Small garment printers press transfers onto shirts, bags and workwear all day. Hand-lever presses tire the operator, and the pressure varies from one piece to the next. They need a bench-top pneumatic heat transfer press with a swing-away head: the work is laid out on an open table, the hot head comes back over it, and compressed air presses for a set time at a set temperature.

The press stands loose on a 700 mm deep bench, in a room at 10 to 35 °C with lint in the air. Users have filtered air at up to 7 bar on 7.2 mm quick couplings, and a 230 V supply through a detachable C19 cord. Seams and folded hems must pass under the head. Both hands must stay on the controls until the press has closed.

We are a small machine builder with milling, turning, sheet-metal, welding and electrical assembly. Regional suppliers offer sand, gravity and pressure die casting, forging, moulding, plastic forming, laser cutting, springs, rubber, circuit boards, plating and painting.

| Need | Target or limit |
|---|---|
| Transfer size | up to 450 x 340 mm |
| Mean pressure over the whole pressing area, at 7 bar | at least 60 kPa |
| Plate temperature | adjustable up to 210 °C |
| Current at 230 V | at most 13 A |
| Opening under the closed head | at least 20 mm everywhere |
| Head swing | at least 110°, at most 50 N at the handle |
| Two-hand start, ISO 13851 | at least 260 mm between controls |
| Size, head closed | at most 700 x 700 x 600 mm high |
| Mass | at most 95 kg |
| Life | 500,000 pressings |
| Volume | 300 a year |
| Works cost; tooling | at most €1,900 each; €50,000 in all |

---

**What the press must withstand**

1. **Force.** A 450 x 340 mm transfer needs a margin all round, so I take a 500 x 380 mm plate over a 498 x 378 mm pad. At 60 kPa the pad needs 0.188 m² x 60 kPa = 11.3 kN. A 125 mm cylinder gives 8.6 kN at 7 bar, which is too little. A 160 mm bore gives 0.7 x π/4 x 160² = 14.1 kN. That is the load case for the whole frame.

2. **Which half moves.** A cylinder in the head would swing with it, need an air line across the pivot and put its seals beside the hot plate. I put it in the base and raise the table. A toggle would allow a smaller cylinder, but its force would change with the thickness of the cloth. The piston therefore pushes directly.

**One column behind the work**

3. **Column.** A portal frame would be stiffer, but its head could not swing aside. One column stands 292 mm behind the pressing axis and sees 14.1 kN x 0.292 m = 4.1 kNm. An 80 mm C45 tube with a 54 mm bore has a section modulus of 39,700 mm³: 104 MPa in bending plus 5 MPa in tension. A 70 mm tube with the same bore would see 189 MPa in bending, and its 8 mm wall could not hold M8 threads. The column has no shoulder, which would notch it where it bends. The mains flex runs up its bore.

4. **Base.** The column sits 101 mm deep in an A356 casting. The peak pressure there is 6 x 4.1 kNm / (80 x 101²) = 30 MPa. Two ribs, 13 to 17 mm thick, carry the moment to the cylinder housing. A washer under the base takes the upward pull. Two 4 mm dowels key it to column and base, so knocks on the swing stops can't turn the column. The base stands on a cross of 12 mm S355 plate. Feet under its own corners would let 834 N x 0.09 m / 0.46 m = 163 N on the open head's far corner tip the press, and one of them would carry about 40 kg at full swing. The cross sets the rear feet 116 mm further back and 97 mm further out. As the press starts to tip, the right one carries about 105 of its rated 150 kg, and its arm sees 1,030 N x 151 mm / 984 mm³ = 158 MPa across its bolt hole.

5. **Head.** The ductile-iron beam is hollow underneath and deepens from 51 mm at the nose to 82 mm near the hub. Its faced underside runs into the hub's step on R10, because a sharp corner there would concentrate the bending stress. The hub turns on two 47 mm lands with grease between them. The collar below carries its weight, and the cap above holds it down with 0.2 mm of float set by a shim. A buffered pin meets the collar's lugs at 0 and 130°.

**A table that rises square and drops by itself**

6. **Guidance.** A 50 mm spigot runs in a 40 mm long bush, and a band guides the piston in its hard-anodised liner. Together they take off-centre loads. An offset pin stops the table turning. The open gap is 30 mm and the piston can travel 36 mm, which leaves 6 mm for the frame and pad to give.

7. **Return.** Three springs of 2.18 N/mm, compressed 26 mm at rest, push down with 170 N. They are 43 mm long at full stroke and 32.5 mm when solid. A quick-exhaust valve empties the cylinder. Two 10 mm foam layers cushion a finger caught under the falling table.

**A hot face that finds the pad**

8. **Joint.** The plate hangs on one 12 mm pin and rocks 2° each way about it, so it levels itself front to back on the work. The pin is in double shear: 14,070 / (2 x 112 mm²) = 63 MPa.

9. **Heat plate.** The 2.5 kW element is cast into the aluminium, with runs 60 mm apart. It draws 2,500 / 230 = 10.9 A. Ribs bring the plate's depth to 46 mm near the middle, where the force enters.

10. **Heat towards the head.** A soft insulator in the force's path would creep. A stainless 303 clevis carries the force and conducts about a third as well as carbon steel. Glass-fibre felt lies under the heater cover, which stands on PTFE pillars.

**Hands, mains and a swinging head**

11. **Start.** The buttons are 294 mm apart on centres, 269 mm between caps. The second is in series with a switch that closes only with the head home. The valve is closed at rest, so the emergency stop, which breaks both mains conductors, also drops the table.

12. **Instrument cover.** An injection mould this size would take much of the tooling budget. The cover is vacuum formed with a 3 mm wall. Forming gives no bosses, so four blocks on the tray take its screws, and a guard closes its neck round the beam.

**How the pieces are made**

- Base, table, handle arm and piston: A356 sand castings, heat treated to T6, then machined. Simple patterns suit 300 a year and the tooling limit. They need draft, even walls and 3 mm of stock. The base's column and cylinder seats share one plane, for one set-up.
- Head and adapter: ductile-iron sand castings, bored and faced.
- Heat plate: sand cast round the element, milled flat, PTFE coated; not heat treated, as the coating's bake would undo it.
- Column, spigot, pins: turned and drilled. The end cap is turned from 6061, and the liner is bored from 6061 tube. Clevis and screw blocks are machined from bar.
- Collar, column washer, shim, outrigger cross: laser cut, with fits and threads machined afterwards.
- Tray, heater cover, bottom plate, panel plates: laser cut, folded where needed.
- Pad (silicone sponge), foam, felt, overlays, guard: cut from sheet.
- Bought: valves, regulator, gauge, fittings, seals, bushes, element, relay, cut-out, switches, handle, feet, screws.

**Order of assembly**

1. Press the guide bush into the base; fit column, dowels and washer, then the anti-rotation pin.
2. From below, fit liner, springs, piston with spigot, and end cap.
3. Fit and pipe the air parts; add inlet, bottom plate, outrigger cross and feet.
4. Fit foam and table, then collar, head with clevis, tray and handle arm, shim and cap.
5. Fit swing switch, power board and relay.
6. Hang the finished heater on its pin and wire it; bond the pad.
7. Wire the instrument cover, lower it and screw it from the sides. Add the handle, then test.

The piston seal can be changed from below, with the table left on, once the cross and the bottom plate are off.

**Check against the brief**

| Target | Verdict |
|---|---|
| Transfer 450 x 340 mm | Met: pad 498 x 378 mm |
| Pressure 60 kPa | Met: about 72 kPa mean, after springs and table weight |
| 210 °C | To be tested; the cut-out opens at 235 °C |
| 13 A | Met: 10.9 A |
| Opening 20 mm | Met: 23 mm at the rear edge with the plate hanging 2° low, 30 mm when level |
| Swing 110°, 50 N | Met: 130°. Force to be tested; estimate 35 N |
| Controls 260 mm apart | Met: 269 mm. Holding until closed: missed, as the hold is only timed. The rest of ISO 13851 to be tested |
| 700 x 700 x 600 mm | Met: 667 x 698 x 537 mm over handle, knob and outriggers |
| 95 kg | Not shown: about 93 kg for the pieces added up; 2 kg are left for the table switch, the relay's heat sink and the castings' tolerances. The total has to be worked out with these, and the first press weighed |
| 500,000 pressings | To be tested, at 10 to 35 °C and with lint in the air |
| 300 a year | The processes chosen suit it; the machining and assembly hours for about six presses a week have to be worked out |
| Cost and tooling | Not costed; sand castings, the formed cover and bought controls serve them. Suppliers' prices and our own hours must be added up before release |

**Trade-offs, and what must change**

- Pressure falls outward: an estimated 79 kPa in the middle and 46 kPa at the corners, to be tested.
- At full swing the head still covers a rear corner of the pad, about 40 x 35 mm, and reaches about 430 mm behind the base, so the press needs free space there; the buyer must still be asked whether there is room for it behind the 700 mm bench. To open the whole table, the collar's far lug must allow a swing of about 140°, with reach and tipping worked out again.
- The relay's base may reach 76 to 88 °C against its rated 80 °C, with the plate at 235 °C in a 35 °C room. A heat sink in the room's air must cool it instead of the tray, with fins too far apart for lint to clog; its size has to be worked out. Measure it on the first press.
- The two-hand hold is timed; no switch confirms that the table is up. One must, and letting go before it trips must drop the table; its trip height with thick seams has to be worked out.
- Leaning on the open head can still tip the press when it stands loose: at an estimated 912 N x 0.21 m / 0.34 m = 563 N on the head's far corner (its weight acts 0.21 m ahead of the rear feet, the corner lies 0.34 m behind them), and at 912 N x 0.19 m / 0.30 m = 578 N on the handle part-way round. Both are to be tested. It must be bolted down wherever someone can get behind it: two M10 threads in the cross, behind the front feet, take bolts from under the bench, 35 mm longer than the bench is thick. The brief has the press standing loose, so this stays open until the buyer agrees to bolting.
- The head has no detent at home, and the press has no air filter of its own.

The model that follows doesn't yet show the table switch or the relay's heat sink. Both hold up its release: the first protects the operator, the second keeps the heater under control.

design.py (build123d, millimetres) builds the pieces and their assembly, and ends with product, the parts list, where each made piece names the folder of its shop programs. Its other words: bodies: what moves as one, the first standing still; joins: how the copies of a body hold; joints: a tree, each at 0 in the pose drawn; holds_by: the pair that keeps a setting, or hand, or load; stops: copies that meet at the end of a range; followers: pushed along until they touch; springs: their two ends; cables: drawn only; order: each copy with the way it comes from, and how far; show: about six seconds of the product at work; in_place: wound, tied or threaded where it sits; yearly: how many are made in a year; spec: the ratings, loads, sizes and flows of such a product. Part 1 of 4:

FILE: design.py
"""Pneumatic heat transfer press, 380 x 500, with a swing-away head and a rising table."""
import functools
import math

from build123d import *


# Threads: pitch and clearance hole by diameter
G18 = 9.728  # G1/8 pipe thread, ISO 228
PITCH = {3: 0.5, 4: 0.7, 5: 0.8, 6: 1, 8: 1.25, 10: 1.5, 12: 1.75, G18: 0.907}
CLEAR = {3: 3.4, 4: 4.5, 5: 5.5, 6: 6.6, 8: 9, 10: 11}
CBORE_D, CBORE_H = 14, 8.5  # takes the head of an M8 cap screw
THREAD_RELIEF = (7.8, 3)  # diameter and length, under an M10 thread
DOWEL_TIGHT = 0.02  # dowel holes are reamed so much under size
STOCK = 3  # machining stock on the castings

# Base; its origin is on the floor, on the cylinder's axis
BASE_W, BASE_D, BASE_Y, BASE_R = 458, 540, 95, 14  # at the foot of the leaning walls
BASE_LEAN, BASE_WALL = 8, 7
RIM_Z, RIM_TOP, RIM_OUT, RIM_R = 33, 51, 6, 8
RELIEF_H, RELIEF_W, RELIEF_D = 3, 272, 346  # the rim is raised between its corners
DECK_Z, DECK_T = 168, 10
FLUTE_D, FLUTE_X, FLUTE_Y = 17, 228, 54
RING_D, RING_Z, SPINE_W, RIB_T, SOCKET_WALL = 207, 67, 110, 15, 28  # cylinder housing, two ribs to the column, and the walls before and behind it
FLOOR_Z, FLOOR_T, FLOOR_W, FLOOR_D = 40, 1, 450, 532  # bottom plate
FLOOR_SEAT, FLOOR_BOSS_Z = (FLOOR_W + 2, FLOOR_D + 2, 10.5), FLOOR_Z - 1
CORNERS = [(x, BASE_Y + y) for y in (-251, 251) for x in (-210, 210)]  # the base is screwed to its outriggers here
OUTRIGGER_Z, OUTRIGGER_T, OUTRIGGER_W, OUTRIGGER_SPACER = 20, 12, 50, (24, 8)  # the spacers keep the cross clear of the rim
FOOT_D, FOOT_H, FOOT_BORE, FOOT_BUSH = 50, 20, 16, (24, 4)  # rubber feet, each with a steel bush for its screw
FEET = CORNERS[:2] + [(-307, 462), (307, 462)]  # the rear ones lie in line with the corners, further out
BENCH_BOLTS = [(-181, -121), (181, -121)]  # M10, from under the bench
FLOOR_SCREWS = [(-210, FLUTE_Y), (210, FLUTE_Y)]
GAUGE_X, GAUGE_HOLE, REGULATOR_X, REGULATOR_HOLE, WALL_UP = 55, 36.5, 124, 30.5, 55
LENS_SEAT, LENS_TIGHT, LENS_Z = 36, 0.06, (1.5, 2.5)  # the gauge's window lies on a shoulder, under the bezel's lip
BULKHEAD_X, BULKHEAD_HOLE = 158, 16.5  # rear wall
INLET_X, INLET_CUT, INLET_PITCH = -130, (32.5, 24.5, 3.5), 42  # IEC 60320 C20 inlet in the rear wall
VALVE_X, VALVE_Y, PAD_Z = 130, 150, 145  # bosses under the deck
VALVE_HOLES = [(-17.5, 9), (17.5, 9)]
VALVE_SCREWS = [(VALVE_X + x, VALVE_Y + y) for x, y in VALVE_HOLES]
BASE_EARTH, VENT, VENT_D = (-110, 270), (45, -40), 8
BASE_THREADS, CORNER_THREAD = {8: 20, 5: 13, 4: 10, 3: 10}, 22  # depths

# Air cylinder
BORE, LINER_D, LINER_H, LINER_LEAD, STROKE = 160, 172, 62, (1, 3), 36  # the stroke passes the open gap, since the frame gives under load
LINER_SEAT = LINER_D + 0.1
END_CAP_D, END_CAP_T, DISH_D, DISH_H = 204, 22, 140, 5
PORT_X, PORT_Z, PORT_THREAD, FEED_D, FEED_X = 101, 9, 9, 6, 60  # the port's fitting seals on a flat, ISO 16030
END_SEAL, END_GROOVE_W, END_GROOVE_H = (162, 2.5), 3.3, 1.9
PISTON_D, PISTON_H, PISTON_WEB, PISTON_RIM = 159.4, 25, 12, 9
PISTON_SEAL, GROOVE_D, GROOVE_W, GROOVE_Z = (150, 5), 151.6, 5.8, 15
BAND_D, BAND_W, BAND_PLAY, BAND_Z, BAND_GROOVE = 157, 9.7, 0.1, 2.5, 9.9  # a guide band keeps the piston off the liner
PISTON_HUB_D, HUB_STUB, SOCKET_H = 72, 13, 16  # the hub is cast longer, for the chuck
SPIGOT_D, SPIGOT_BORE, SPIGOT_PLAY, SPIGOT_THREAD = 50, 26, 0.06, 12
BONDED_SEAL = (6.7, 11, 1)  # under each of the piston's screws
GUIDE_D, GUIDE_H, GUIDE_BOSS = 55, 40, 70  # wrapped bush 50 x 55 x 40, ISO 3547
GUIDE_Z = RING_Z + PISTON_H + STROKE
PIN_Y, PIN_D, PIN_PLAY, PIN_L, PIN_Z, PIN_TAIL, PIN_FLANGE = 56, 16, 0.15, 51, 160, 22, (24, 4)  # anti-rotation pin
PIN_HOLE, PIN_REGISTER, PIN_TOMMY_D = 10, (9.97, 5), 5  # its hole is bored in one set-up with the guide's
BUSH_D, BUSH_H, BUSH_BOSS, BUSH_TOP, PIN_ROOM, PIN_FLOOR, PIN_VENT_D = 22, 16, 32, 52, 18, 5, 4
SPRING_D, SPRING_WIRE, SPRING_COILS, SPRING_FREE, PIP_H = 28, 2.5, 11, 105, 5
SPRING_L = DECK_Z - DECK_T - RING_Z - PISTON_WEB

# Table
PLATE_W, PLATE_D = 500, 380
TABLE_Z, TABLE_EDGE, TABLE_R, TABLE_CHAMFER = 225, 14, 12, 1
PAD, PAD_R, PAD_T = (PLATE_W - 2 * TABLE_CHAMFER, PLATE_D - 2 * TABLE_CHAMFER), TABLE_R - TABLE_CHAMFER, 10
TABLE_H, TABLE_SKIN, TABLE_SOCKET, TABLE_CBORE = 52, 8, 30, (11, 6.5)  # ribbed underside
TABLE_CELLS = (38, 50, 148, 153, 244), (32, 44, 102, 107, 184)  # walls of the pockets between the ribs, from the middle outward
TABLE_FRAME, FRAME_H, TABLE_CROWN = (308, 216), 37, (230, 140)  # the frame lands on the gaiter; inside it the ribs are deeper
GAITER, GAITER_R, GAITER_OPENING, GAITER_T = (320, 228), 20, (270, 178, 3), 10  # two layers of foam cushion a finger under the falling table
SPIGOT_Z = RING_Z + PISTON_H - SOCKET_H
SPIGOT_L = TABLE_Z - TABLE_H + TABLE_SOCKET - SPIGOT_Z

# Column and swing head
COLUMN_Y, COLUMN_D, COLUMN_BORE, COLUMN_PLAY, COLUMN_THREAD = 292, 80, 54, 0.06, 20  # a plain tube: no shoulder notches it where it bends
WASHER_D, WASHER_T, WIRE_HOLE, FOOT_CLIP = 120, 10, 24, (-46, 13)
COLUMN_SCREW_R, WASHER_SCREW_R, DOWEL_D, DOWEL_HOLE, DOWEL_IN = 33.5, 50, 4, 4.1, 10  # two hardened dowels key the washer to column and base
HUB_D, HUB_Z, HUB_TOP, HUB_LAND, HUB_CHAMBER = 120, 313, 465, 47, 86
COLLAR_D, COLLAR_H, CAP_D, CAP_H = 110, 35, 104, 22
END_FLOAT, SHIM_T = 0.2, 1.2  # the shim is picked in steps of 0.1 to give this float
PIVOT_SEAL, PIVOT_GROOVE_W, PIVOT_GROOVE_H = (85, 3), 4, 2.4
SWING, STOP_R, STOP_ANGLE, STOP_D, STOP_IN, LUG_W, LUG_R = 130, 72, -60, 12, 20, 14, 80
BUFFER_D, BUFFER_BORE, BUFFER_L = 30, 11, 18  # stretched over the stop pin
SET_SCREW_ANGLES, NIPPLES_Z, GREASE_D = (-15, 15), (337, 428), 4
DOG_D, DOG_L, DOG_SCREW_L, DOG_HOLE, DOG_IN = 7, 5, 20, 7.1, 4.5  # the collar's screws enter the column where it bends least
BEAM_Z, BEAM_H, BEAM_WALL, BEAM_DRAFT = 379, 82, 12, 1.5  # hollow underneath
NOSE_Y, NOSE_W, NOSE_H, CROWN_Y, STEP_Y = -24, 44, 51, 185, (180, 212)
BEAM_POCKETS, CLEVIS_SEAT = ((30, 124), (146, 218)), 44
STEP_R = 10  # the beam's faced underside runs out into the hub's step on this radius
TRAY_SCREWS, TRAY_THREAD, SMALL_THREAD = [(s * x, y) for x, y in ((23, 40), (36.5, 150)) for s in (-1, 1)], 14, 8
NOTCH_D, NOTCH_R, NOTCH_ANGLE, NOTCH_H = 20, 59.5, -93, 16  # in the cap's rim: the swing switch's roller drops in at home
SWITCH_X, SWITCH_Y, SWITCH_Z = 13, 225.5, 470
SWITCH, SWITCH_HOLES = (27.8, 15.9, 10.3), [(-11.1, 5.15), (11.1, -5.15)]  # V3 microswitch; it switches 5 V, and the cap's rim holds it open
LEVER_HINGE, ROLLER, ROLLER_D, LEVER_TILT, LEVER_FREE = (11.5, 8.2), (-25, 3.6), 4.8, 5.2, 6.9
SWITCH_PAD, SWITCH_PAD_Y, CABLE_CLIP = (64, 60), 226, (-9, 203)
SWITCH_SCREWS = [(SWITCH_X + x, SWITCH_Y + y) for x, y in SWITCH_HOLES]

# Heat plate and its joint
PLATE_Z, PLATE_T = 265, 20
PLATE_TOP = PLATE_Z + PLATE_T
PLATE_WEB, PLATE_RIM_H, PLATE_RIB_H, PLATE_CROWN, SEAT_H = 16, 3, 26, (260, 180), 2  # cast round the element, and ribbed on top
PLATE_CELLS = (76, 88, 244), (58, 74, 184)
ELEMENT_D, ELEMENT_PITCH, ELEMENT_FRONT, ELEMENT_TURN, ELEMENT_REAR, ELEMENT_END = 8, 60, -160, 125, 165, 90
ELEMENT_Z, ELEMENT_BEND, ELEMENT_RISE, TAB_L = -12, 12, 20, 8
JOINT_Z, JOINT_D, JOINT_PLAY, JOINT_L, JOINT_CHAMFER, ROCK = 338, 12, 0.05, 92, 0.8, 2
CLIP_X, CLIP_D, CLIP_T, CLIP_GROOVE = 42, 9, 1.1, 1.15  # E-clip 9, DIN 6799
CLEVIS_W, CLEVIS_D, CLEVIS_SHOULDER, TONGUE_W, TONGUE_DROP, TONGUE_PLAY = 30, 40, 17, 24, 16, 0.5
CLEVIS_SCREWS, CLEVIS_THREAD = [(x, y) for y in (-11, 11) for x in (-8, 8)], 19
ADAPTER_W, ADAPTER_D, ADAPTER_T, LUGS_W, LUGS_D, LUGS_H, LUGS_LEAN = 140, 110, 12, 84, 50, 68, 10
SPOT_D, SPOT_H = 12, 2  # spot faces for the adapter's screws
ADAPTER_SCREWS = [(x, y) for y in (-40, 40) for x in (-57, 57)]
SLOT_Z = JOINT_Z - PLATE_TOP - TONGUE_DROP - CLEVIS_D / 2 * math.tan(math.radians(ROCK))  # the tongue's edge stops the rocking here
COVER_W, COVER_D, COVER_TOP, COVER_H, COVER_T, COVER_R, CORNER_GAP, WINDOW = 518, 398, 325, 43.5, 1.5, 1.5, 0.2, (88, 48)
PILLAR_D, PILLAR_SOCKET_D, PILLAR_SOCKET_H = 16, 16.5, 3
PILLAR_H = COVER_TOP - COVER_T - PLATE_TOP + PILLAR_SOCKET_H
STUDS = [(0, -37), (0, 37)]
PILLARS = [(x, y) for y in (-130, 130) for x in (-180, 180)]
MAT, MAT_R, MAT_T, MAT_WINDOW = (512, 392), 3, 12, (88, 92, 6)  # insulation under the cover
POST_Y, POST_D, POST_L, POST_TAIL, TOMMY_D = 135, 18, 88, 15, 6  # guide post and its insulator
INSULATOR, INSULATOR_SLOT, INSULATOR_HOLES = (54, 34, 14), (24, 18.4), (-19, 19)
CUTOUT, PROBE, PLATE_EARTH, GLAND = (60, 98), (-60, 98), (-60, 132), (60, 125)
GLAND_HOLE, SLEEVE_D, SLEEVE_L, COVER_EARTH = 16.3, 9, 86, (-45, 170)
CUTOUT_SCREWS = [(CUTOUT[0], CUTOUT[1] + y) for y in (-12, 12)]
PLATE_SEATS, SEAT_R = [((0, 0), (ADAPTER_W + 2, ADAPTER_D + 2)), ((0, POST_Y), (58, 38)), (CUTOUT, (20, 38)), ((PROBE[0], 121), (14, 60))], 6
HOT_LABEL, HOT_LABEL_Y, AIR_LABEL, AIR_LABEL_AT, LABEL_T = (64, 46), -157, (70, 32), (121, 18), 0.5

# Instrument cover; its origin is on its lower edge, over the plate's middle
HOOD_Z, HOOD_H, HOOD_WALL, HOOD_R = 373, 140, 3, 6
HOOD_W, HOOD_FRONT, HOOD_WING, WING_ANGLE, NECK_W = 384, -57, 54, 46, 154
FRONT_LEAN, SIDE_LEAN, NECK_LEAN = 13, 9, 3
SKIRT_Y, SKIRT_H, SKIRT_R, SKIRT_TOE = 200, 65, 15, 5
PANEL_X, PANEL_UP, RECESS, RECESS_R, RECESS_H, PANEL, PANEL_R = 71, 77, (108, 89), 10, 1, (99, 80), 6
BACKING_T, OVERLAY_T, PANEL_STUDS = 1.5, 0.5, [(-45, 0), (45, 0)]
PANEL_EARTH, PANEL_EARTH_HOLE = (0, -34), 10
DISPLAY, DISPLAY_Y, DISPLAY_WINDOW = (37.6, 19, 8), 16, (44, 23)
LAMPS, LAMP_HOLE = [(-26, 24), (26, 24), (26, 16), (26, 8)], 3.6
KEY, KEY_R, KEY_PITCH, KEY_Y = 13, 4, 15, -9
KEYS = [((i - 1.5) * KEY_PITCH, KEY_Y) for i in range(4)]
BUTTON_X, BUTTON_UP, BUTTON_HOLE, BUTTON_TRAVEL = 147, 68, 22.3, 3  # 22 mm panel holes, IEC 60947-5-1
ESTOP_Y, ESTOP_TRAVEL, ESTOP_PLATE, ESTOP_PLATE_Y = 40, 4, (60, 76, 1.5), 15
ROCKER_CUT, ROCKER_ON_WALL, FUSE_HOLE, FUSE_UP, FUSES_ALONG = (22, 28.5), (28, 40), 14.2, 70, (60, 90)  # on the right
ROCKER_OPENING, ROCKER_RELIEF = (ROCKER_CUT[0], ROCKER_CUT[1] + 0.2), 3  # for a 31 x 25 snap-in switch in a thick wall; its square body needs the corners drilled out
ROCKER_CORNERS = [(x * (ROCKER_OPENING[0] / 2 - 1), y * (ROCKER_OPENING[1] / 2 - 1)) for x in (-1, 1) for y in (-x, x)]
BLOCK_L, BLOCK_W, BLOCK_IN, BLOCK_THREAD = 28, 20, 20, 12  # blocks on the tray take four screws through the side walls
BLOCKS_ALONG, COVER_SCREW_UP = (-20, 115), 17

# Tray and boards
TRAY_T, TRAY_REAR, TRAY_GAP, TRAY_EARTH = 6, 168, 1, (-75, 90)
GUARD_Y, GUARD_T, GUARD_GAP, WIRE_GAP = TRAY_REAR + TRAY_GAP, 4, 2.5, (44, 10)  # keeps fingers from the mains
HOOD_RIB_X, HOOD_RIB_H = 22, 25  # two ribs under the emergency stop
BOARD_T, BOARD_R, BOARD_HOLE = 1.6, 4, 3.2
MAIN_BOARD, MAIN_BOARD_Y, MAIN_STANDOFF = (80, 58), 6, 8
BOARD_WINDOW = (MAIN_BOARD[0] + 2, MAIN_BOARD[1] + 2, 4.5)
MAIN_HOLES = [(x, y) for y in (-24, 24) for x in (-35, 35)]
POWER_BOARD, POWER_AT, POWER_STANDOFF = (100, 70), (-98, 16), 10
POWER_HOLES = [(x, y) for y in (-30, 30) for x in (-45, 45)]
POWER_POSTS = [(POWER_AT[0] + x, POWER_AT[1] + y) for x, y in POWER_HOLES]
MAINS_STRIP, MAINS_PITCH, SIGNAL_STRIP, SIGNAL_PITCH = (24, 12), 10, (13, -28), 5.08
POWER_RIBBON, MAIN_RIBBON = (-28, -28), (-32, 2)
RELAY, RELAY_AT, RELAY_BASE, RELAY_PITCH = (45, 60, 23), (90, 0), 3, 47.6  # solid-state relay for the heater, on thermal paste, cooled by the tray
RELAY_HOLES = [(0, -RELAY_PITCH / 2), (0, RELAY_PITCH / 2)]
RELAY_SCREWS = [(RELAY_AT[0] + x, RELAY_AT[1] + y) for x, y in RELAY_HOLES]
WIRE_BEND, FLEX_BEND, WIRE_LEAD = 3.5, 26, 16  # wires bend on 3.5 times their size and the mains flex on R26; room for that bend at each tab

# Handle
HANDLE, ARM_T, ARM_END_R, ARM_RIB_H = (-315, -163), 7, 20, 8
ARM_CORNERS = [(-186, 48, 4), (-326, -97, 14), (-335, -166, 0), (-295, -158, 0), (-290, -110, 14), (-181, -60, 4), (-135, 0, 8), (-135, 42, 8)]
ARM_SCREWS, HEAD_ROOM = [(-172, 22), (-146, 6), (-146, 31)], 11  # and a hole round one of the blocks' screws

UP, DOWN = (Align.CENTER, Align.CENTER, Align.MIN), (Align.CENTER, Align.CENTER, Align.MAX)
FLIP = Rotation(0, 180, 0)


def tan(degrees):
    return math.tan(math.radians(degrees))


def polar(r, degrees):
    return r * math.cos(math.radians(degrees)), r * math.sin(math.radians(degrees))


def tap_drill(d):
    return round(d - PITCH[d], 1)


END_CAP_SCREWS = [polar(94, 22.5 + 45 * i) for i in range(8)]
COLUMN_SCREWS = [polar(COLUMN_SCREW_R, 45 + 90 * i) for i in range(4)]
WASHER_SCREWS = [polar(WASHER_SCREW_R, a) for a in (45, 135)]
BASE_DOWEL, COLUMN_DOWEL = (0, WASHER_SCREW_R), (COLUMN_SCREW_R, 0)
SPIGOT_SCREWS = [polar(19, 45 + 90 * i) for i in range(4)]
SPRINGS = [polar(54, 30 + 120 * i) for i in range(3)]
STOP_PIN = (polar(STOP_R, STOP_ANGLE)[0], COLUMN_Y + polar(STOP_R, STOP_ANGLE)[1])
END_CAP_PORT = Pos(PORT_X, 0, PORT_Z) * Rot(0, 90, 0)
COLLAR_SCREWS = [Rot(0, 0, a) * Pos(COLLAR_D / 2, 0, COLLAR_H / 2 - 1) * Rot(0, 90, 0) for a in SET_SCREW_ANGLES]
DOG_HOLES = [Pos(0, 0, HUB_Z - COLLAR_H - RING_Z) * place * Pos(0, 0, (COLUMN_D - COLLAR_D) / 2) for place in COLLAR_SCREWS]
PIN_VENT = Pos(0, PIN_Y + BUSH_BOSS / 2 + 2, PISTON_H + 8) * Rot(-90, 0, 0)
PIN_TOMMY_AT = Pos(PIN_D / 2, 0, -PIN_FLANGE[1] - PIN_TOMMY_D) * Rot(0, 90, 0)
TOMMY_AT = Pos(POST_D / 2, 0, -POST_L / 4) * Rot(0, 90, 0)
BASE_FACINGS = [(0, RING_D + 8), (COLUMN_Y, WASHER_D + 4)]  # for the end cap and the column's washer


def leaning(x, y, z, facing, lean):
    """A place on a wall that faces so many degrees round from -y and leans back: z points out of it, y up along it."""
    return Pos(x, y, z) * Rot(0, 0, facing) * Rot(90 - lean, 0, 0)


BASE_FRONT = leaning(0, BASE_Y - BASE_D / 2, RIM_TOP, 0, BASE_LEAN)
BASE_REAR = leaning(0, BASE_Y + BASE_D / 2, RIM_TOP, 180, BASE_LEAN)
GAUGE_AT, REGULATOR_AT = BASE_FRONT * Pos(GAUGE_X, WALL_UP), BASE_FRONT * Pos(REGULATOR_X, WALL_UP)
BULKHEAD_AT, INLET_AT = BASE_REAR * Pos(-BULKHEAD_X, WALL_UP), BASE_REAR * Pos(-INLET_X, WALL_UP)
HOOD_FACE = leaning(0, HOOD_FRONT, 0, 0, FRONT_LEAN)
HOOD_SIDES = [leaning(s * HOOD_W / 2, 0, 0, s * 90, SIDE_LEAN) for s in (-1, 1)]
HOOD_WINGS = [leaning(s * HOOD_W / 2, HOOD_WING, 0, s * (180 - WING_ANGLE), SIDE_LEAN) for s in (-1, 1)]
PANELS = [HOOD_FACE * Pos(s * PANEL_X, PANEL_UP) for s in (-1, 1)]
BUTTONS = [HOOD_FACE * Pos(s * BUTTON_X, BUTTON_UP) for s in (-1, 1)]
ROCKER_AT = HOOD_SIDES[1] * Pos(*ROCKER_ON_WALL)
FUSES = [HOOD_WINGS[1] * Pos(along, FUSE_UP) for along in FUSES_ALONG]
WALL_IN = HOOD_WALL / math.cos(math.radians(SIDE_LEAN)) + TRAY_T * tan(SIDE_LEAN)  # from the cover's lower edge to its inside, on the tray
BLOCK_WALLS = [wall * Pos(s * along, 0) for walls, along in zip((HOOD_SIDES, HOOD_WINGS), BLOCKS_ALONG) for s, wall in zip((-1, 1), walls)]
BLOCKS = [wall * Rot(SIDE_LEAN - 90, 0, 0) * Pos(0, WALL_IN, TRAY_T) for wall in BLOCK_WALLS]
COVER_SCREWS = [wall * Pos(0, COVER_SCREW_UP) for wall in BLOCK_WALLS]
BLOCK_THREADS = {4: BLOCKS[0].inverse() * COVER_SCREWS[0] * Pos(0, 0, -HOOD_WALL), 5: Pos(0, BLOCK_IN) * FLIP}
BLOCK_SCREWS = [tuple((block * Pos(0, BLOCK_IN)).position)[:2] for block in BLOCKS]

# ---------------------------------------------------------------- features

def at(points, z=0, turn=Location()):
    return [Pos(x, y, z) * turn for x, y in points]


def hole(d, depth):
    Cylinder(d / 2, depth, align=DOWN, mode=Mode.SUBTRACT)


def drilled(d, depth):
    """A blind hole that ends in the drill's point."""
    hole(d, depth)
    with Locations((0, 0, -depth)):
        Cone(0, d / 2, 0.3 * d, align=DOWN, mode=Mode.SUBTRACT)


def tapped(d, depth):
    """A blind thread, drilled three pitches deeper."""
    hole(d, depth)
    drilled(tap_drill(d), depth + 3 * PITCH[d])


def boss(d, height, draft=2):
    """A round cast boss, d across at its top, that stands below its place."""
    Cone(d / 2 + height * tan(draft), d / 2, height, align=DOWN)


def turned(*profile):
    """A round body from its (radius, z) corners; a third number rounds that corner."""
    with BuildPart() as body:
        with BuildSketch(Plane.XZ):
            add(rounded_polygon(*profile))
        revolve(axis=Axis.Z)
    return body.part


def rounded_polygon(*corners):
    with BuildSketch() as shape:
        with BuildLine():
            Polyline(*[c[:2] for c in corners], close=True)
        make_face()
        for x, y, *r in corners:
            if r and r[0]:
                fillet(shape.vertices().sort_by_distance((x, y, 0))[0], r[0])
    face = shape.face()
    return face if face.normal_at().Z > 0 else -face


def ring(bore, outside, height):
    with BuildPart() as tube:
        Cylinder(outside / 2, height, align=UP)
        Cylinder(bore / 2, height, align=UP, mode=Mode.SUBTRACT)
    return tube.part

def hexagon(flats, height, bore=0):
    with BuildPart() as prism:
        with BuildSketch():
            RegularPolygon(flats / 2, 6, major_radius=False)
            if bore:
                Circle(bore / 2, mode=Mode.SUBTRACT)
        extrude(amount=height)
    return prism.part


def flat(outline, thickness):
    with BuildPart() as blank:
        extrude(outline, amount=thickness, dir=(0, 0, 1))
    return blank.part


def pocket(outline, depth, draft, radius):
    """The sand that stands in a cast pocket, from z = 0 up."""
    with BuildPart() as sand:
        extrude(outline, amount=depth, taper=draft)
        fillet(sand.edges().group_by(Axis.Z)[-1], radius)
    return sand.part


def rectangle(x0, y0, x1, y1, r):
    return rounded_polygon((x0, y0, r), (x1, y0, r), (x1, y1, r), (x0, y1, r))


def cells(*walls):
    """The pockets between ribs, by the place of their middles, from their walls along x and along y."""
    xs, ys = ([-v for v in reversed(side)] + list(side) for side in walls)
    return {((x0 + x1) / 2, (y0 + y1) / 2): rectangle(x0, y0, x1, y1, 8) for x0, x1 in zip(xs[::2], xs[1::2]) for y0, y1 in zip(ys[::2], ys[1::2])}


def seal_groove(seal, width):
    """Inner and outer radius of a face groove for that O-ring."""
    return (sum(seal) - width) / 2, (sum(seal) + width) / 2


# ---------------------------------------------------------------- base and cylinder

def base_shell(inset, z0, z1, radius):
    """The leaning walls, or their inside, from z0 up to z1."""
    grow = 2 * ((RIM_TOP - z0) * tan(BASE_LEAN) - inset / math.cos(math.radians(BASE_LEAN)))
    with BuildPart() as shell:
        with BuildSketch(Plane((0, BASE_Y, z0))):
            Rectangle(BASE_W + grow, BASE_D + grow)
        extrude(amount=z1 - z0, taper=BASE_LEAN)
        fillet([e for e in shell.edges() if z0 + 1 < e.center().Z < z1 - 1], radius)
    return shell.part


def base_rim():
    with BuildPart() as rim:
        with BuildSketch(Plane((0, BASE_Y, RIM_Z))):
            RectangleRounded(BASE_W + 2 * RIM_OUT + 1, BASE_D + 2 * RIM_OUT + 1, RIM_R)
        extrude(amount=RIM_TOP - RIM_Z, taper=2)
        fillet(rim.edges().group_by(Axis.Z)[-1], 1.5)
    return rim.part


@functools.cache
def base_casting():
    under, ends = DECK_Z - DECK_T, RING_Z - STOCK
    with BuildPart() as room:
        add(base_shell(BASE_WALL, RIM_Z, under, BASE_R - BASE_WALL))
        with BuildSketch(Plane.XY.offset(under)) as spine:
            Circle(RING_D / 2)
            Rectangle(SPINE_W, BASE_D, align=(Align.CENTER, Align.MIN))
            fillet([v for v in spine.vertices() if 0 < v.Y < RING_D / 2], 25)
        extrude(amount=ends - under, taper=1, mode=Mode.SUBTRACT)
        for x, y in CORNERS + FLOOR_SCREWS:
            corner = (x, y) in CORNERS
            with BuildSketch(Plane.XY.offset(under)):
                with Locations((x + math.copysign(20, x), y + corner * math.copysign(20, y))):
                    RectangleRounded(62, 62 if corner else 34, 11)
            extrude(amount=FLOOR_BOSS_Z - under, taper=1, mode=Mode.SUBTRACT)
        fillet([e for e in room.edges() if e.bounding_box().min.Z > under - 0.1], 4)
    with BuildPart() as base:
        add(base_rim())
        add(base_shell(0, RIM_TOP, DECK_Z, BASE_R))
        with Locations((0, COLUMN_Y, DECK_Z)):
            boss(COLUMN_D + 2 * SOCKET_WALL, DECK_Z - RIM_TOP, 1.5)
        fillet(base.edges().group_by(Axis.Z)[-1], 3)
        fillet(base.faces().filter_by(Plane.XY).sort_by(Axis.Z)[1].inner_wires()[0].edges(), 2.5)
        for plane, middle, length in ((Plane.XZ, 0, RELIEF_W), (Plane.YZ, BASE_Y, RELIEF_D)):
            with BuildSketch(plane):
                with Locations((middle, RIM_Z)):
                    Trapezoid(length + 2 * RELIEF_H, RELIEF_H, 45, align=(Align.CENTER, Align.MIN))
            extrude(amount=BASE_D, both=True, mode=Mode.SUBTRACT)
        with Locations((-FLUTE_X, FLUTE_Y, RIM_TOP), (FLUTE_X, FLUTE_Y, RIM_TOP)):
            Cone(FLUTE_D / 2, FLUTE_D / 2 + 2.2, DECK_Z - RIM_TOP, align=UP, mode=Mode.SUBTRACT)
        add(room.part, mode=Mode.SUBTRACT)
        with Locations((0, 0, ends)):
            add(pocket(Face(Wire.make_circle(LINER_D / 2 - STOCK)), under - ends, 1.5, 4), mode=Mode.SUBTRACT)
            add(pocket(rectangle(RIB_T - SPINE_W / 2, RING_D / 2, SPINE_W / 2 - RIB_T, COLUMN_Y - COLUMN_D / 2 - SOCKET_WALL, 15), under - ends, 1.5, 4), mode=Mode.SUBTRACT)
        with Locations(Pos(0, 0, GUIDE_Z - STOCK) * FLIP):
            boss(GUIDE_BOSS, under - GUIDE_Z + STOCK, 1.5)
        with Locations(at(SPRINGS, under - PIP_H, FLIP)):
            boss(SPRING_D - 2 * SPRING_WIRE - 4, PIP_H, 10)
        with Locations(at(VALVE_SCREWS + [BASE_EARTH], PAD_Z - 2, FLIP)):
            boss(12, under - PAD_Z + 2, 5)
        for y, d, z in ((0, GUIDE_D, GUIDE_Z - STOCK), (COLUMN_Y, COLUMN_D, ends)):
            with Locations((0, y, z)):
                Cone(d / 2 - STOCK, d / 2 - STOCK - (DECK_Z - z) * tan(1.5), DECK_Z - z, align=UP, mode=Mode.SUBTRACT)
    return base.part


def make_base():
    with BuildPart() as base:
        add(base_casting())
        for y, d in BASE_FACINGS:
            with Locations((0, y, RING_Z)):
                hole(d, STOCK)
        with BuildSketch(Plane((0, BASE_Y, FLOOR_Z + FLOOR_T))):  # seat of the bottom plate
            RectangleRounded(*FLOOR_SEAT)
        extrude(amount=-FLOOR_Z, mode=Mode.SUBTRACT)
        add(Pos(0, 0, RING_Z) * ring(GUIDE_BOSS + 4, LINER_SEAT, LINER_H), mode=Mode.SUBTRACT)
        with Locations((0, 0, GUIDE_Z)):
            hole(GUIDE_BOSS + 4, STOCK)
        with Locations((0, 0, DECK_Z)):
            hole(GUIDE_D, DECK_Z - GUIDE_Z)
        with Locations((0, COLUMN_Y, DECK_Z)):
            hole(COLUMN_D, DECK_Z - RING_Z)
        with Locations((0, COLUMN_Y, RING_Z)):
            with Locations(at(WASHER_SCREWS, 0, FLIP)):
                tapped(8, BASE_THREADS[8])
            with Locations(Pos(*BASE_DOWEL) * FLIP):
                drilled(DOWEL_D - DOWEL_TIGHT, DOWEL_IN + 1)
        with Locations((0, PIN_Y, PIN_Z)):
            hole(PIN_FLANGE[0] + 2, STOCK)
        with Locations((0, PIN_Y, DECK_Z)):
            hole(PIN_HOLE, DECK_Z - PIN_Z)
        with Locations((*VENT, DECK_Z)):  # the room above the piston breathes here
            hole(VENT_D, DECK_T)
        with Locations(at(END_CAP_SCREWS, RING_Z, FLIP)):
            tapped(8, BASE_THREADS[8])
        with Locations(at(CORNERS, FLOOR_Z + FLOOR_T, FLIP)):
            tapped(8, CORNER_THREAD)
        with Locations(at(FLOOR_SCREWS, FLOOR_Z + FLOOR_T, FLIP)):
            tapped(5, BASE_THREADS[5])
        for points, d in ((VALVE_SCREWS, 3), ([BASE_EARTH], 4)):
            with Locations(at(points, PAD_Z)):
                hole(16, 2)
            with Locations(at(points, PAD_Z, FLIP)):
                tapped(d, BASE_THREADS[d])
        for place, d in ((GAUGE_AT, GAUGE_HOLE), (REGULATOR_AT, REGULATOR_HOLE), (BULKHEAD_AT, BULKHEAD_HOLE),
                         (INLET_AT * Pos(-INLET_PITCH / 2, 0), 3), (INLET_AT * Pos(INLET_PITCH / 2, 0), 3)):
            with Locations(place):
                hole(d, BASE_WALL + 1)
        with BuildSketch(Plane(INLET_AT)):
            RectangleRounded(*INLET_CUT)
        extrude(amount=-BASE_WALL - 1, mode=Mode.SUBTRACT)
    return base.part


def bottom_plate_outline():
    with BuildSketch() as outline:
        with Locations((0, BASE_Y)):
            RectangleRounded(FLOOR_W, FLOOR_D, 10)
        for points, d in ((CORNERS, 8), (FLOOR_SCREWS, 5)):
            with Locations(points):
                Circle(CLEAR[d] / 2, mode=Mode.SUBTRACT)
    return outline.face()


def make_bottom_plate():
    return flat(bottom_plate_outline(), FLOOR_T)


def outrigger_cross_outline():
    """Two arms, each from a front foot through the far rear corner to a rear foot."""
    (x0, y0), (x1, y1) = FEET[0], FEET[3]
    with BuildSketch() as outline:
        for s in (-1, 1):
            with Locations((s * (x0 + x1) / 2, (y0 + y1) / 2)):
                SlotCenterToCenter(math.hypot(x1 - x0, y1 - y0), OUTRIGGER_W, rotation=s * math.degrees(math.atan2(y1 - y0, x1 - x0)))
        with Locations(CORNERS):
            Circle(CLEAR[8] / 2, mode=Mode.SUBTRACT)
    return outline.face()


def make_outrigger_cross():
    with BuildPart() as cross:
        add(flat(outrigger_cross_outline(), OUTRIGGER_T))
        for points, d in ((FEET[2:], 8), (BENCH_BOLTS, 10)):
            with Locations(at(points, OUTRIGGER_T)):
                hole(d, OUTRIGGER_T)
    return cross.part


def make_liner():
    r, outer = BORE / 2, LINER_D / 2
    return turned((r + LINER_LEAD[0], 0), (outer, 0), (outer, LINER_H - 1), (outer - 1, LINER_H), (r, LINER_H), (r, LINER_LEAD[1]))  # a lead-in for the O-ring


def make_end_cap():
    r0, r1 = seal_groove(END_SEAL, END_GROOVE_W)
    r, top = END_CAP_D / 2, END_CAP_T
    with BuildPart() as cap:
        add(turned((0, 0), (r, 0), (r, top), (r1, top), (r1, top - END_GROOVE_H), (r0, top - END_GROOVE_H), (r0, top),
                   (DISH_D / 2, top), (DISH_D / 2, top - DISH_H), (0, top - DISH_H)))
        split(bisect_by=Plane.YZ.offset(PORT_X), keep=Keep.BOTTOM)
        with Locations(at(END_CAP_SCREWS, 0, FLIP)):
            CounterBoreHole(CLEAR[8] / 2, CBORE_D / 2, CBORE_H)
        with Locations(END_CAP_PORT):  # G1/8 air port
            tapped(G18, PORT_THREAD)
            drilled(FEED_D, PORT_X - FEED_X + 4)
        with Locations((FEED_X, 0, top)):
            hole(FEED_D, top - PORT_Z)
    return cap.part


@functools.cache
def piston_casting():
    r, rim = PISTON_D / 2, PISTON_D / 2 - PISTON_RIM
    with BuildPart() as piston:
        add(turned((0, -STOCK), (r + STOCK, -STOCK), (r + STOCK - 0.5, PISTON_H), (rim, PISTON_H), (rim - 0.5, PISTON_WEB, 2),
                   (PISTON_HUB_D / 2 + 0.8, PISTON_WEB, 2), (PISTON_HUB_D / 2, PISTON_H + HUB_STUB), (SPIGOT_D / 2 - STOCK, PISTON_H + HUB_STUB),
                   (SPIGOT_D / 2 - STOCK - 1, PISTON_H - SOCKET_H + STOCK, 3), (0, PISTON_H - SOCKET_H + STOCK)))
        with Locations((0, PIN_Y, BUSH_TOP + STOCK)):
            boss(BUSH_BOSS, BUSH_TOP + STOCK - PISTON_WEB + 1, 1.2)
        with BuildSketch(Plane.XY.offset(PISTON_WEB)):  # joins the boss to rim and hub
            add(rectangle(-BUSH_BOSS / 2 + 2, SPIGOT_D / 2 + 3, BUSH_BOSS / 2 - 2, rim + 3, 1.5))
        extrude(amount=PISTON_H - PISTON_WEB, taper=2)
        with BuildSketch(Plane.XY.offset(PISTON_WEB)):
            with PolarLocations(52, 6):
                Rectangle(44, 7)
        extrude(amount=PISTON_H - PISTON_WEB - 1, taper=3)
        with Locations(at(SPRINGS, PISTON_WEB + PIP_H)):
            boss(SPRING_D - 2 * SPRING_WIRE - 4, PIP_H, 10)
    return piston.part


def make_piston():
    with BuildPart() as piston:
        add(piston_casting())
        Cylinder(PISTON_D / 2, BUSH_TOP, align=UP, mode=Mode.INTERSECT)
        for d, z, width in ((BAND_D, BAND_Z, BAND_GROOVE), (GROOVE_D, GROOVE_Z, GROOVE_W)):
            add(Pos(0, 0, z) * ring(d, BORE, width), mode=Mode.SUBTRACT)
        with Locations((0, 0, PISTON_H + HUB_STUB)):
            hole(PISTON_HUB_D + 2, HUB_STUB)
            hole(SPIGOT_D, SOCKET_H + HUB_STUB)
        with Locations(at(SPIGOT_SCREWS, PISTON_H)):
            hole(CLEAR[6], PISTON_H)
        with Locations((0, PIN_Y, BUSH_TOP)):
            hole(BUSH_D, BUSH_H)
            hole(PIN_ROOM, BUSH_TOP - PIN_FLOOR)
        with Locations(PIN_VENT):  # lets the air out from under the pin
            hole(PIN_VENT_D, BUSH_BOSS / 2)
    return piston.part


def tube_profile(d, length):
    """The outside of a turned tube, with a lead-in at each end."""
    return [(d / 2 - 1, 0), (d / 2, 2), (d / 2, length - 2), (d / 2 - 1, length)]


def make_spigot():
    with BuildPart() as spigot:  # the threads of both ends lie in line, and set the table square to the piston
        add(turned((SPIGOT_BORE / 2, 0), *tube_profile(SPIGOT_D - SPIGOT_PLAY, SPIGOT_L), (SPIGOT_BORE / 2, SPIGOT_L)))
        with Locations(at(SPIGOT_SCREWS, SPIGOT_L) + at(SPIGOT_SCREWS, 0, FLIP)):
            tapped(6, SPIGOT_THREAD)
    return spigot.part


def stud_profile(d, length, tail, start=0):
    """A pin that hangs below its shoulder at z = 0, with an M10 tail above it whose relief begins at start."""
    neck, z = THREAD_RELIEF[0] / 2, start + THREAD_RELIEF[1]
    return [(d / 2 - 1, -length), (d / 2, 1 - length), (d / 2, 0), (neck, 0), (neck, z), (5, z), (5, tail - 1), (4, tail)]


def make_anti_rotation_pin():
    with BuildPart() as pin:
        add(turned((0, -PIN_L), *stud_profile(PIN_D - PIN_PLAY, PIN_L, PIN_TAIL, PIN_REGISTER[1]), (0, PIN_TAIL)))
        Cylinder(PIN_FLANGE[0] / 2, PIN_FLANGE[1], align=DOWN)
        Cylinder(PIN_REGISTER[0] / 2, PIN_REGISTER[1], align=UP)
        with Locations(PIN_TOMMY_AT):  # a tommy bar holds it while its nut is tightened
            hole(PIN_TOMMY_D, PIN_D)
    return pin.part


def make_return_spring():
    return ring(SPRING_D - 2 * SPRING_WIRE, SPRING_D, SPRING_L)


# ---------------------------------------------------------------- table; its origin is on its top face

@functools.cache
def table_casting():
    with BuildPart() as table:
        with BuildSketch(Plane.XY.offset(STOCK)):
            RectangleRounded(PLATE_W + 0.6, PLATE_D + 0.6, TABLE_R)
        extrude(amount=-TABLE_EDGE - STOCK, taper=2)
        edge = table.faces().sort_by(Axis.Z)[0]
        with BuildSketch(Plane.XY.offset(-FRAME_H), mode=Mode.PRIVATE) as frame:
            RectangleRounded(*TABLE_FRAME, TABLE_R)
        loft([edge, frame.sketch.face()], ruled=True)
        for z, size in ((FRAME_H, [v - 6 for v in GAITER_OPENING[:2]]), (TABLE_H, TABLE_CROWN)):
            with BuildSketch(Plane.XY.offset(-z)):
                RectangleRounded(*size, TABLE_R)
        loft(ruled=True)
        for middle, cell in cells(*TABLE_CELLS).items():
            if middle != (0, 0):  # the hub stays solid for the socket
                add(Pos(0, 0, -TABLE_H) * pocket(cell, TABLE_H - TABLE_SKIN, 2, 3), mode=Mode.SUBTRACT)
        with Locations((0, 0, -TABLE_H)):
            add(pocket(Face(Wire.make_circle(SPIGOT_D / 2 - STOCK)), TABLE_SOCKET - STOCK, 3, 3), mode=Mode.SUBTRACT)
    return table.part


def make_table():
    with BuildPart() as table:
        add(table_casting())
        with BuildSketch(Plane.XY.offset(-TABLE_H)):  # faced, and chamfered up to the pad
            RectangleRounded(PAD[0] + 2 * TABLE_H, PAD[1] + 2 * TABLE_H, PAD_R + TABLE_H)
        extrude(amount=TABLE_H, taper=45, mode=Mode.INTERSECT)
        with Locations(Pos(0, 0, -TABLE_H) * FLIP):
            hole(SPIGOT_D, TABLE_SOCKET)
        with Locations(SPIGOT_SCREWS):
            CounterBoreHole(CLEAR[6] / 2, TABLE_CBORE[0] / 2, TABLE_CBORE[1], TABLE_H)
    return table.part


def make_pad():
    with BuildPart() as pad:
        with BuildSketch():
            RectangleRounded(*PAD, PAD_R)
        extrude(amount=PAD_T)
    return pad.part


def make_gaiter():
    with BuildPart() as gaiter:
        with BuildSketch():
            RectangleRounded(*GAITER, GAITER_R)
            RectangleRounded(*GAITER_OPENING, mode=Mode.SUBTRACT)
        extrude(amount=GAITER_T)
    return gaiter.part


# ---------------------------------------------------------------- column and swing head

COLUMN_L = HUB_TOP + END_FLOAT - SHIM_T - RING_Z


def make_column():
    with BuildPart() as column:  # hollow, for the wires
        add(turned((COLUMN_BORE / 2, 0), *tube_profile(COLUMN_D - COLUMN_PLAY, COLUMN_L), (COLUMN_BORE / 2, COLUMN_L)))
        with Locations(Pos(*COLUMN_DOWEL) * FLIP):
            drilled(DOWEL_D - DOWEL_TIGHT, DOWEL_IN + 1)
        with Locations(at(COLUMN_SCREWS, COLUMN_L) + at(COLUMN_SCREWS, 0, FLIP)):
            tapped(8, COLUMN_THREAD)
        with Locations(DOG_HOLES):
            drilled(DOG_HOLE, DOG_IN)
    return column.part


def column_washer_outline():
    with BuildSketch() as outline:
        Circle(WASHER_D / 2)
        Circle(WIRE_HOLE / 2, mode=Mode.SUBTRACT)
    return outline.face()


WASHER_HOLES = (COLUMN_SCREWS + WASHER_SCREWS, CLEAR[8]), ([BASE_DOWEL, COLUMN_DOWEL], DOWEL_HOLE)


def make_column_washer():
    with BuildPart() as washer:
        extrude(column_washer_outline(), amount=WASHER_T)
        for points, d in WASHER_HOLES:
            with Locations(at(points, WASHER_T)):
                hole(d, WASHER_T)
        with Locations((*FOOT_CLIP, WASHER_T)):  # M4, for a cable clip
            hole(4, WASHER_T)
    return washer.part

def stop_collar_outline():
    with BuildSketch() as outline:
        Circle(COLLAR_D / 2)
        for angle, side in ((STOP_ANGLE, -1), (STOP_ANGLE + SWING, 1)):  # the head's buffer meets a lug at each end of the swing
            with Locations(Rot(0, 0, angle) * Pos(0, side * (BUFFER_D + LUG_W) / 2)):
                RectangleRounded(LUG_R, LUG_W, 3, align=(Align.MIN, Align.CENTER))
        fillet([v for v in outline.vertices() if abs(math.hypot(v.X, v.Y) - COLLAR_D / 2) < 0.01 and abs(v.Y) > 0.01], 8.5)
    return outline.face()


def make_stop_collar():
    r0, r1 = seal_groove(PIVOT_SEAL, PIVOT_GROOVE_W)
    with BuildPart() as collar:
        extrude(stop_collar_outline(), amount=COLLAR_H)
        with Locations((0, 0, COLLAR_H)):
            hole(COLUMN_D, COLLAR_H)
        with Locations((0, 0, COLLAR_H - PIVOT_GROOVE_H)):
            add(ring(2 * r0, 2 * r1, PIVOT_GROOVE_H), mode=Mode.SUBTRACT)
        with Locations(COLLAR_SCREWS):
            hole(10, 20)
    return collar.part


def make_stop_buffer():
    return ring(BUFFER_BORE, BUFFER_D, BUFFER_L)


def shim_outline():
    with BuildSketch() as outline:
        Circle(COLUMN_D / 2 - 0.5)
        Circle(COLUMN_BORE / 2, mode=Mode.SUBTRACT)
        with Locations(COLUMN_SCREWS):
            Circle(CLEAR[8] / 2, mode=Mode.SUBTRACT)
    return outline.face()


def make_pivot_shim():
    return flat(shim_outline(), SHIM_T)

def make_pivot_cap():
    r0, r1 = seal_groove(PIVOT_SEAL, PIVOT_GROOVE_W)
    r, bore, deep = CAP_D / 2, WIRE_HOLE / 2, PIVOT_GROOVE_H - END_FLOAT
    with BuildPart() as cap:
        add(turned((bore, 0), (r0, 0), (r0, deep), (r1, deep), (r1, 0), (r, 0), (r, CAP_H - 2), (r - 2, CAP_H), (bore + 0.5, CAP_H), (bore, CAP_H - 0.5)))
        with Locations(at(COLUMN_SCREWS, CAP_H)):
            CounterBoreHole(CLEAR[8] / 2, CBORE_D / 2, CBORE_H)
        with Locations((*polar(NOTCH_R, NOTCH_ANGLE), CAP_H)):
            hole(NOTCH_D, NOTCH_H)
    return cap.part


def beam_half_width(y):
    return NOSE_W / 2 + (y - NOSE_Y) / (COLUMN_Y - NOSE_Y) * (HUB_D - NOSE_W) / 2


@functools.cache
def head_body():
    """Its origin is on the beam's underside, over the plate's middle; pockets and bore are left to the cores."""
    top, bottom = HUB_TOP - BEAM_Z + STOCK, HUB_Z - BEAM_Z - STOCK
    with BuildSketch(Plane.XY.offset(-STOCK)) as plan:
        with BuildLine():
            side = polar(HUB_D / 2, -math.degrees(math.atan((HUB_D - NOSE_W) / 2 / (COLUMN_Y - NOSE_Y))))
            Polyline((-side[0], COLUMN_Y + side[1]), (-NOSE_W / 2, NOSE_Y), (NOSE_W / 2, NOSE_Y), (side[0], COLUMN_Y + side[1]))
            ThreePointArc((side[0], COLUMN_Y + side[1]), (0, COLUMN_Y + HUB_D / 2), (-side[0], COLUMN_Y + side[1]))
        make_face()
        fillet(plan.vertices().group_by(Axis.Y)[0], 6)
    with BuildPart() as head:
        extrude(plan.sketch, amount=top + STOCK, taper=BEAM_DRAFT)
        extrude(plan.sketch, amount=bottom + STOCK, taper=BEAM_DRAFT)
        with BuildSketch(Plane.YZ):
            add(rounded_polygon((NOSE_Y - 1, -STOCK), (STEP_Y[0], -STOCK, 15), (STEP_Y[1], bottom), (COLUMN_Y + HUB_D, bottom), (COLUMN_Y + HUB_D, BEAM_H),
                                (CROWN_Y, BEAM_H, 100), (NOSE_Y - 1, NOSE_H)))
        extrude(amount=HUB_D, both=True, mode=Mode.INTERSECT)
        with Locations((0, COLUMN_Y, top)):
            boss(HUB_D - 10, top - BEAM_H, 5)
        with BuildSketch(Plane((0, SWITCH_PAD_Y, BEAM_H - 1))):
            RectangleRounded(*SWITCH_PAD, 4)
        extrude(amount=top - BEAM_H + 1, taper=5)
    return head.part


def beam_pockets():
    """Each rises from the lowest face that it breaks through."""
    pockets = []
    for (y0, y1), start in zip(BEAM_POCKETS, (-STOCK, HUB_Z - BEAM_Z - STOCK)):
        w0, w1 = beam_half_width(y0) - BEAM_WALL, beam_half_width(y1) - BEAM_WALL
        roof = NOSE_H + (y0 - NOSE_Y) / (CROWN_Y - NOSE_Y) * (BEAM_H - NOSE_H) - BEAM_WALL + 2
        pockets.append(Pos(0, 0, start) * pocket(rounded_polygon((-w0, y0, 10), (w0, y0, 10), (w1, y1, 10), (-w1, y1, 10)), roof - start, 1.5, 5))
    return pockets


def hub_bore(d, prints=0):
    """The hub's bore at diameter d, with its grease chamber between two lands."""
    z0, z1 = HUB_Z - BEAM_Z, HUB_TOP - BEAM_Z
    return Pos(0, COLUMN_Y) * turned((0, z0 - prints), (d / 2, z0 - prints), (d / 2, z0 + HUB_LAND - (COLUMN_D - d) / 2), (HUB_CHAMBER / 2, z0 + HUB_LAND + 3),
                                     (HUB_CHAMBER / 2, z1 - HUB_LAND - 3), (d / 2, z1 - HUB_LAND + (COLUMN_D - d) / 2), (d / 2, z1 + prints), (0, z1 + prints))


NIPPLES = [Pos(0, COLUMN_Y + HUB_D / 2 - abs(z - BEAM_Z + STOCK) * tan(BEAM_DRAFT) + 0.2, z - BEAM_Z) * Rot(-90, 0, 0) for z in NIPPLES_Z]


def make_swing_head():
    with BuildPart() as head:
        add(head_body())
        add(beam_pockets(), mode=Mode.SUBTRACT)
        with BuildSketch(Plane.YZ):  # faced for the tray and the clevis
            add(rounded_polygon((NOSE_Y - 1, 0), (STEP_Y[0], 0, STEP_R), (STEP_Y[0], -2 * STEP_R), (NOSE_Y - 1, -2 * STEP_R)))
        extrude(amount=HUB_D, both=True, mode=Mode.SUBTRACT)
        split(bisect_by=Plane.XY.offset(HUB_Z - BEAM_Z))
        split(bisect_by=Plane.XY.offset(HUB_TOP - BEAM_Z), keep=Keep.BOTTOM)
        add(hub_bore(COLUMN_D, STOCK), mode=Mode.SUBTRACT)
        with Locations(at(CLEVIS_SCREWS, BEAM_H)):
            CounterBoreHole(CLEAR[8] / 2, CBORE_D / 2, BEAM_H - CLEVIS_SEAT)
        with Locations(at(TRAY_SCREWS, 0, FLIP)):
            tapped(6, TRAY_THREAD)
        with Locations(Pos(0, POST_Y) * FLIP):
            tapped(10, POST_TAIL + 3)
        with Locations(Pos(*STOP_PIN, HUB_Z - BEAM_Z) * FLIP):
            drilled(STOP_D - DOWEL_TIGHT, STOP_IN + 1)
        with Locations(at(SWITCH_SCREWS, HUB_TOP - BEAM_Z)):
            tapped(3, SMALL_THREAD)
        with Locations((*CABLE_CLIP, HUB_TOP - BEAM_Z)):
            tapped(4, SMALL_THREAD)
        with Locations(NIPPLES):  # 1/8 BSP grease ports
            tapped(G18, SMALL_THREAD)
            hole(GREASE_D, HUB_D / 4)
    return head.part


def clevis_outline():
    """Seen along y, about the joint pin."""
    top = BEAM_Z - JOINT_Z
    half = [(TONGUE_W / 2, -TONGUE_DROP), (TONGUE_W / 2, CLEVIS_SHOULDER), (CLEVIS_W / 2, CLEVIS_SHOULDER), (CLEVIS_W / 2, top)]
    return rounded_polygon(*half, *[(-x, z) for x, z in reversed(half)])


def make_clevis():
    with BuildPart() as clevis:
        with BuildSketch(Plane.XZ):
            add(clevis_outline())
        extrude(amount=CLEVIS_D / 2, both=True)
        Cylinder(JOINT_D / 2, CLEVIS_W, rotation=(0, 90, 0), mode=Mode.SUBTRACT)
        with Locations(at(CLEVIS_SCREWS, BEAM_Z - JOINT_Z)):
            tapped(8, CLEVIS_THREAD)
    return clevis.part


def make_joint_pin():
    r, groove, end = (JOINT_D - JOINT_PLAY) / 2, CLIP_X + CLIP_GROOVE, JOINT_L / 2
    half = [(r, CLIP_X), (CLIP_D / 2, CLIP_X), (CLIP_D / 2, groove), (r, groove), (r, end - JOINT_CHAMFER), (r - JOINT_CHAMFER, end), (0, end)]
    return turned(*half, *[(x, -z) for x, z in reversed(half)])


def make_guide_post():
    with BuildPart() as post:
        add(turned((0, -POST_L), *stud_profile(POST_D, POST_L, POST_TAIL), (0, POST_TAIL)))
        with Locations(TOMMY_AT):  # for a tommy bar
            hole(TOMMY_D, POST_D)
    return post.part


# ---------------------------------------------------------------- heat plate; its origin is on the adapter's seat

def element_path(start):
    """The element's middle line: it winds outward from each terminal and joins along the rear."""
    xs = [(i + 0.5) * ELEMENT_PITCH for i in range(4)]
    r = ELEMENT_PITCH / 2
    with BuildLine() as path:
        y = start
        for x, turn in zip(xs, (ELEMENT_FRONT, ELEMENT_TURN, ELEMENT_FRONT)):
            straight_to = turn - math.copysign(r, turn)
            Line((x, y), (x, straight_to))
            ThreePointArc((x, straight_to), (x + r, turn), (x + 2 * r, straight_to))
            y = straight_to
        FilletPolyline((xs[-1], y), (xs[-1], ELEMENT_REAR), (0, ELEMENT_REAR), radius=r)
        mirror(about=Plane.YZ)
    return path.wire()


@functools.cache
def element_sheath():
    x, y, top = ELEMENT_PITCH / 2, ELEMENT_END - ELEMENT_BEND, ELEMENT_RISE - TAB_L
    with BuildPart() as sheath:
        with BuildLine() as path:
            add(Pos(0, 0, ELEMENT_Z) * element_path(y))
            for side in (-x, x):
                TangentArc((side, y, ELEMENT_Z), (side, ELEMENT_END, ELEMENT_Z + ELEMENT_BEND), tangent=(0, 1, 0))
                Line((side, ELEMENT_END, ELEMENT_Z + ELEMENT_BEND), (side, ELEMENT_END, top))
        with BuildSketch(Plane((x, ELEMENT_END, top))):
            Circle(ELEMENT_D / 2)
        sweep(path=path.wire())
    return sheath.part


@functools.cache
def plate_casting():
    with BuildPart() as plate:
        with BuildSketch(Plane.XY.offset(-PLATE_T - STOCK)):
            RectangleRounded(PLATE_W + 2 * STOCK, PLATE_D + 2 * STOCK, STOCK)
        extrude(amount=STOCK + PLATE_T + PLATE_RIM_H, taper=1)
        edge = plate.faces().sort_by(Axis.Z)[-1]
        with BuildSketch(Plane.XY.offset(PLATE_RIB_H), mode=Mode.PRIVATE) as crown:
            RectangleRounded(*PLATE_CROWN, STOCK)
        loft([edge, crown.sketch.face()], ruled=True)
        for (x, y), cell in cells(*PLATE_CELLS).items():
            floor = SEAT_H if x == 0 and y >= 0 else PLATE_WEB - PLATE_T  # the two cells with seats have stock for them
            add(Pos(0, 0, PLATE_RIB_H) * FLIP * pocket(cell, PLATE_RIB_H - floor, 2, 3), mode=Mode.SUBTRACT)
        with Locations(PILLARS):
            boss(PILLAR_D + 6, PLATE_T - PLATE_WEB, 50)
    return plate.part


PLATE_THREADS = {6: ADAPTER_SCREWS + STUDS, 4: [(x, POST_Y) for x in INSULATOR_HOLES] + [PROBE, PLATE_EARTH], 3: CUTOUT_SCREWS}
PLATE_TAP_DEPTH = {6: 13, 4: 11, 3: 8}
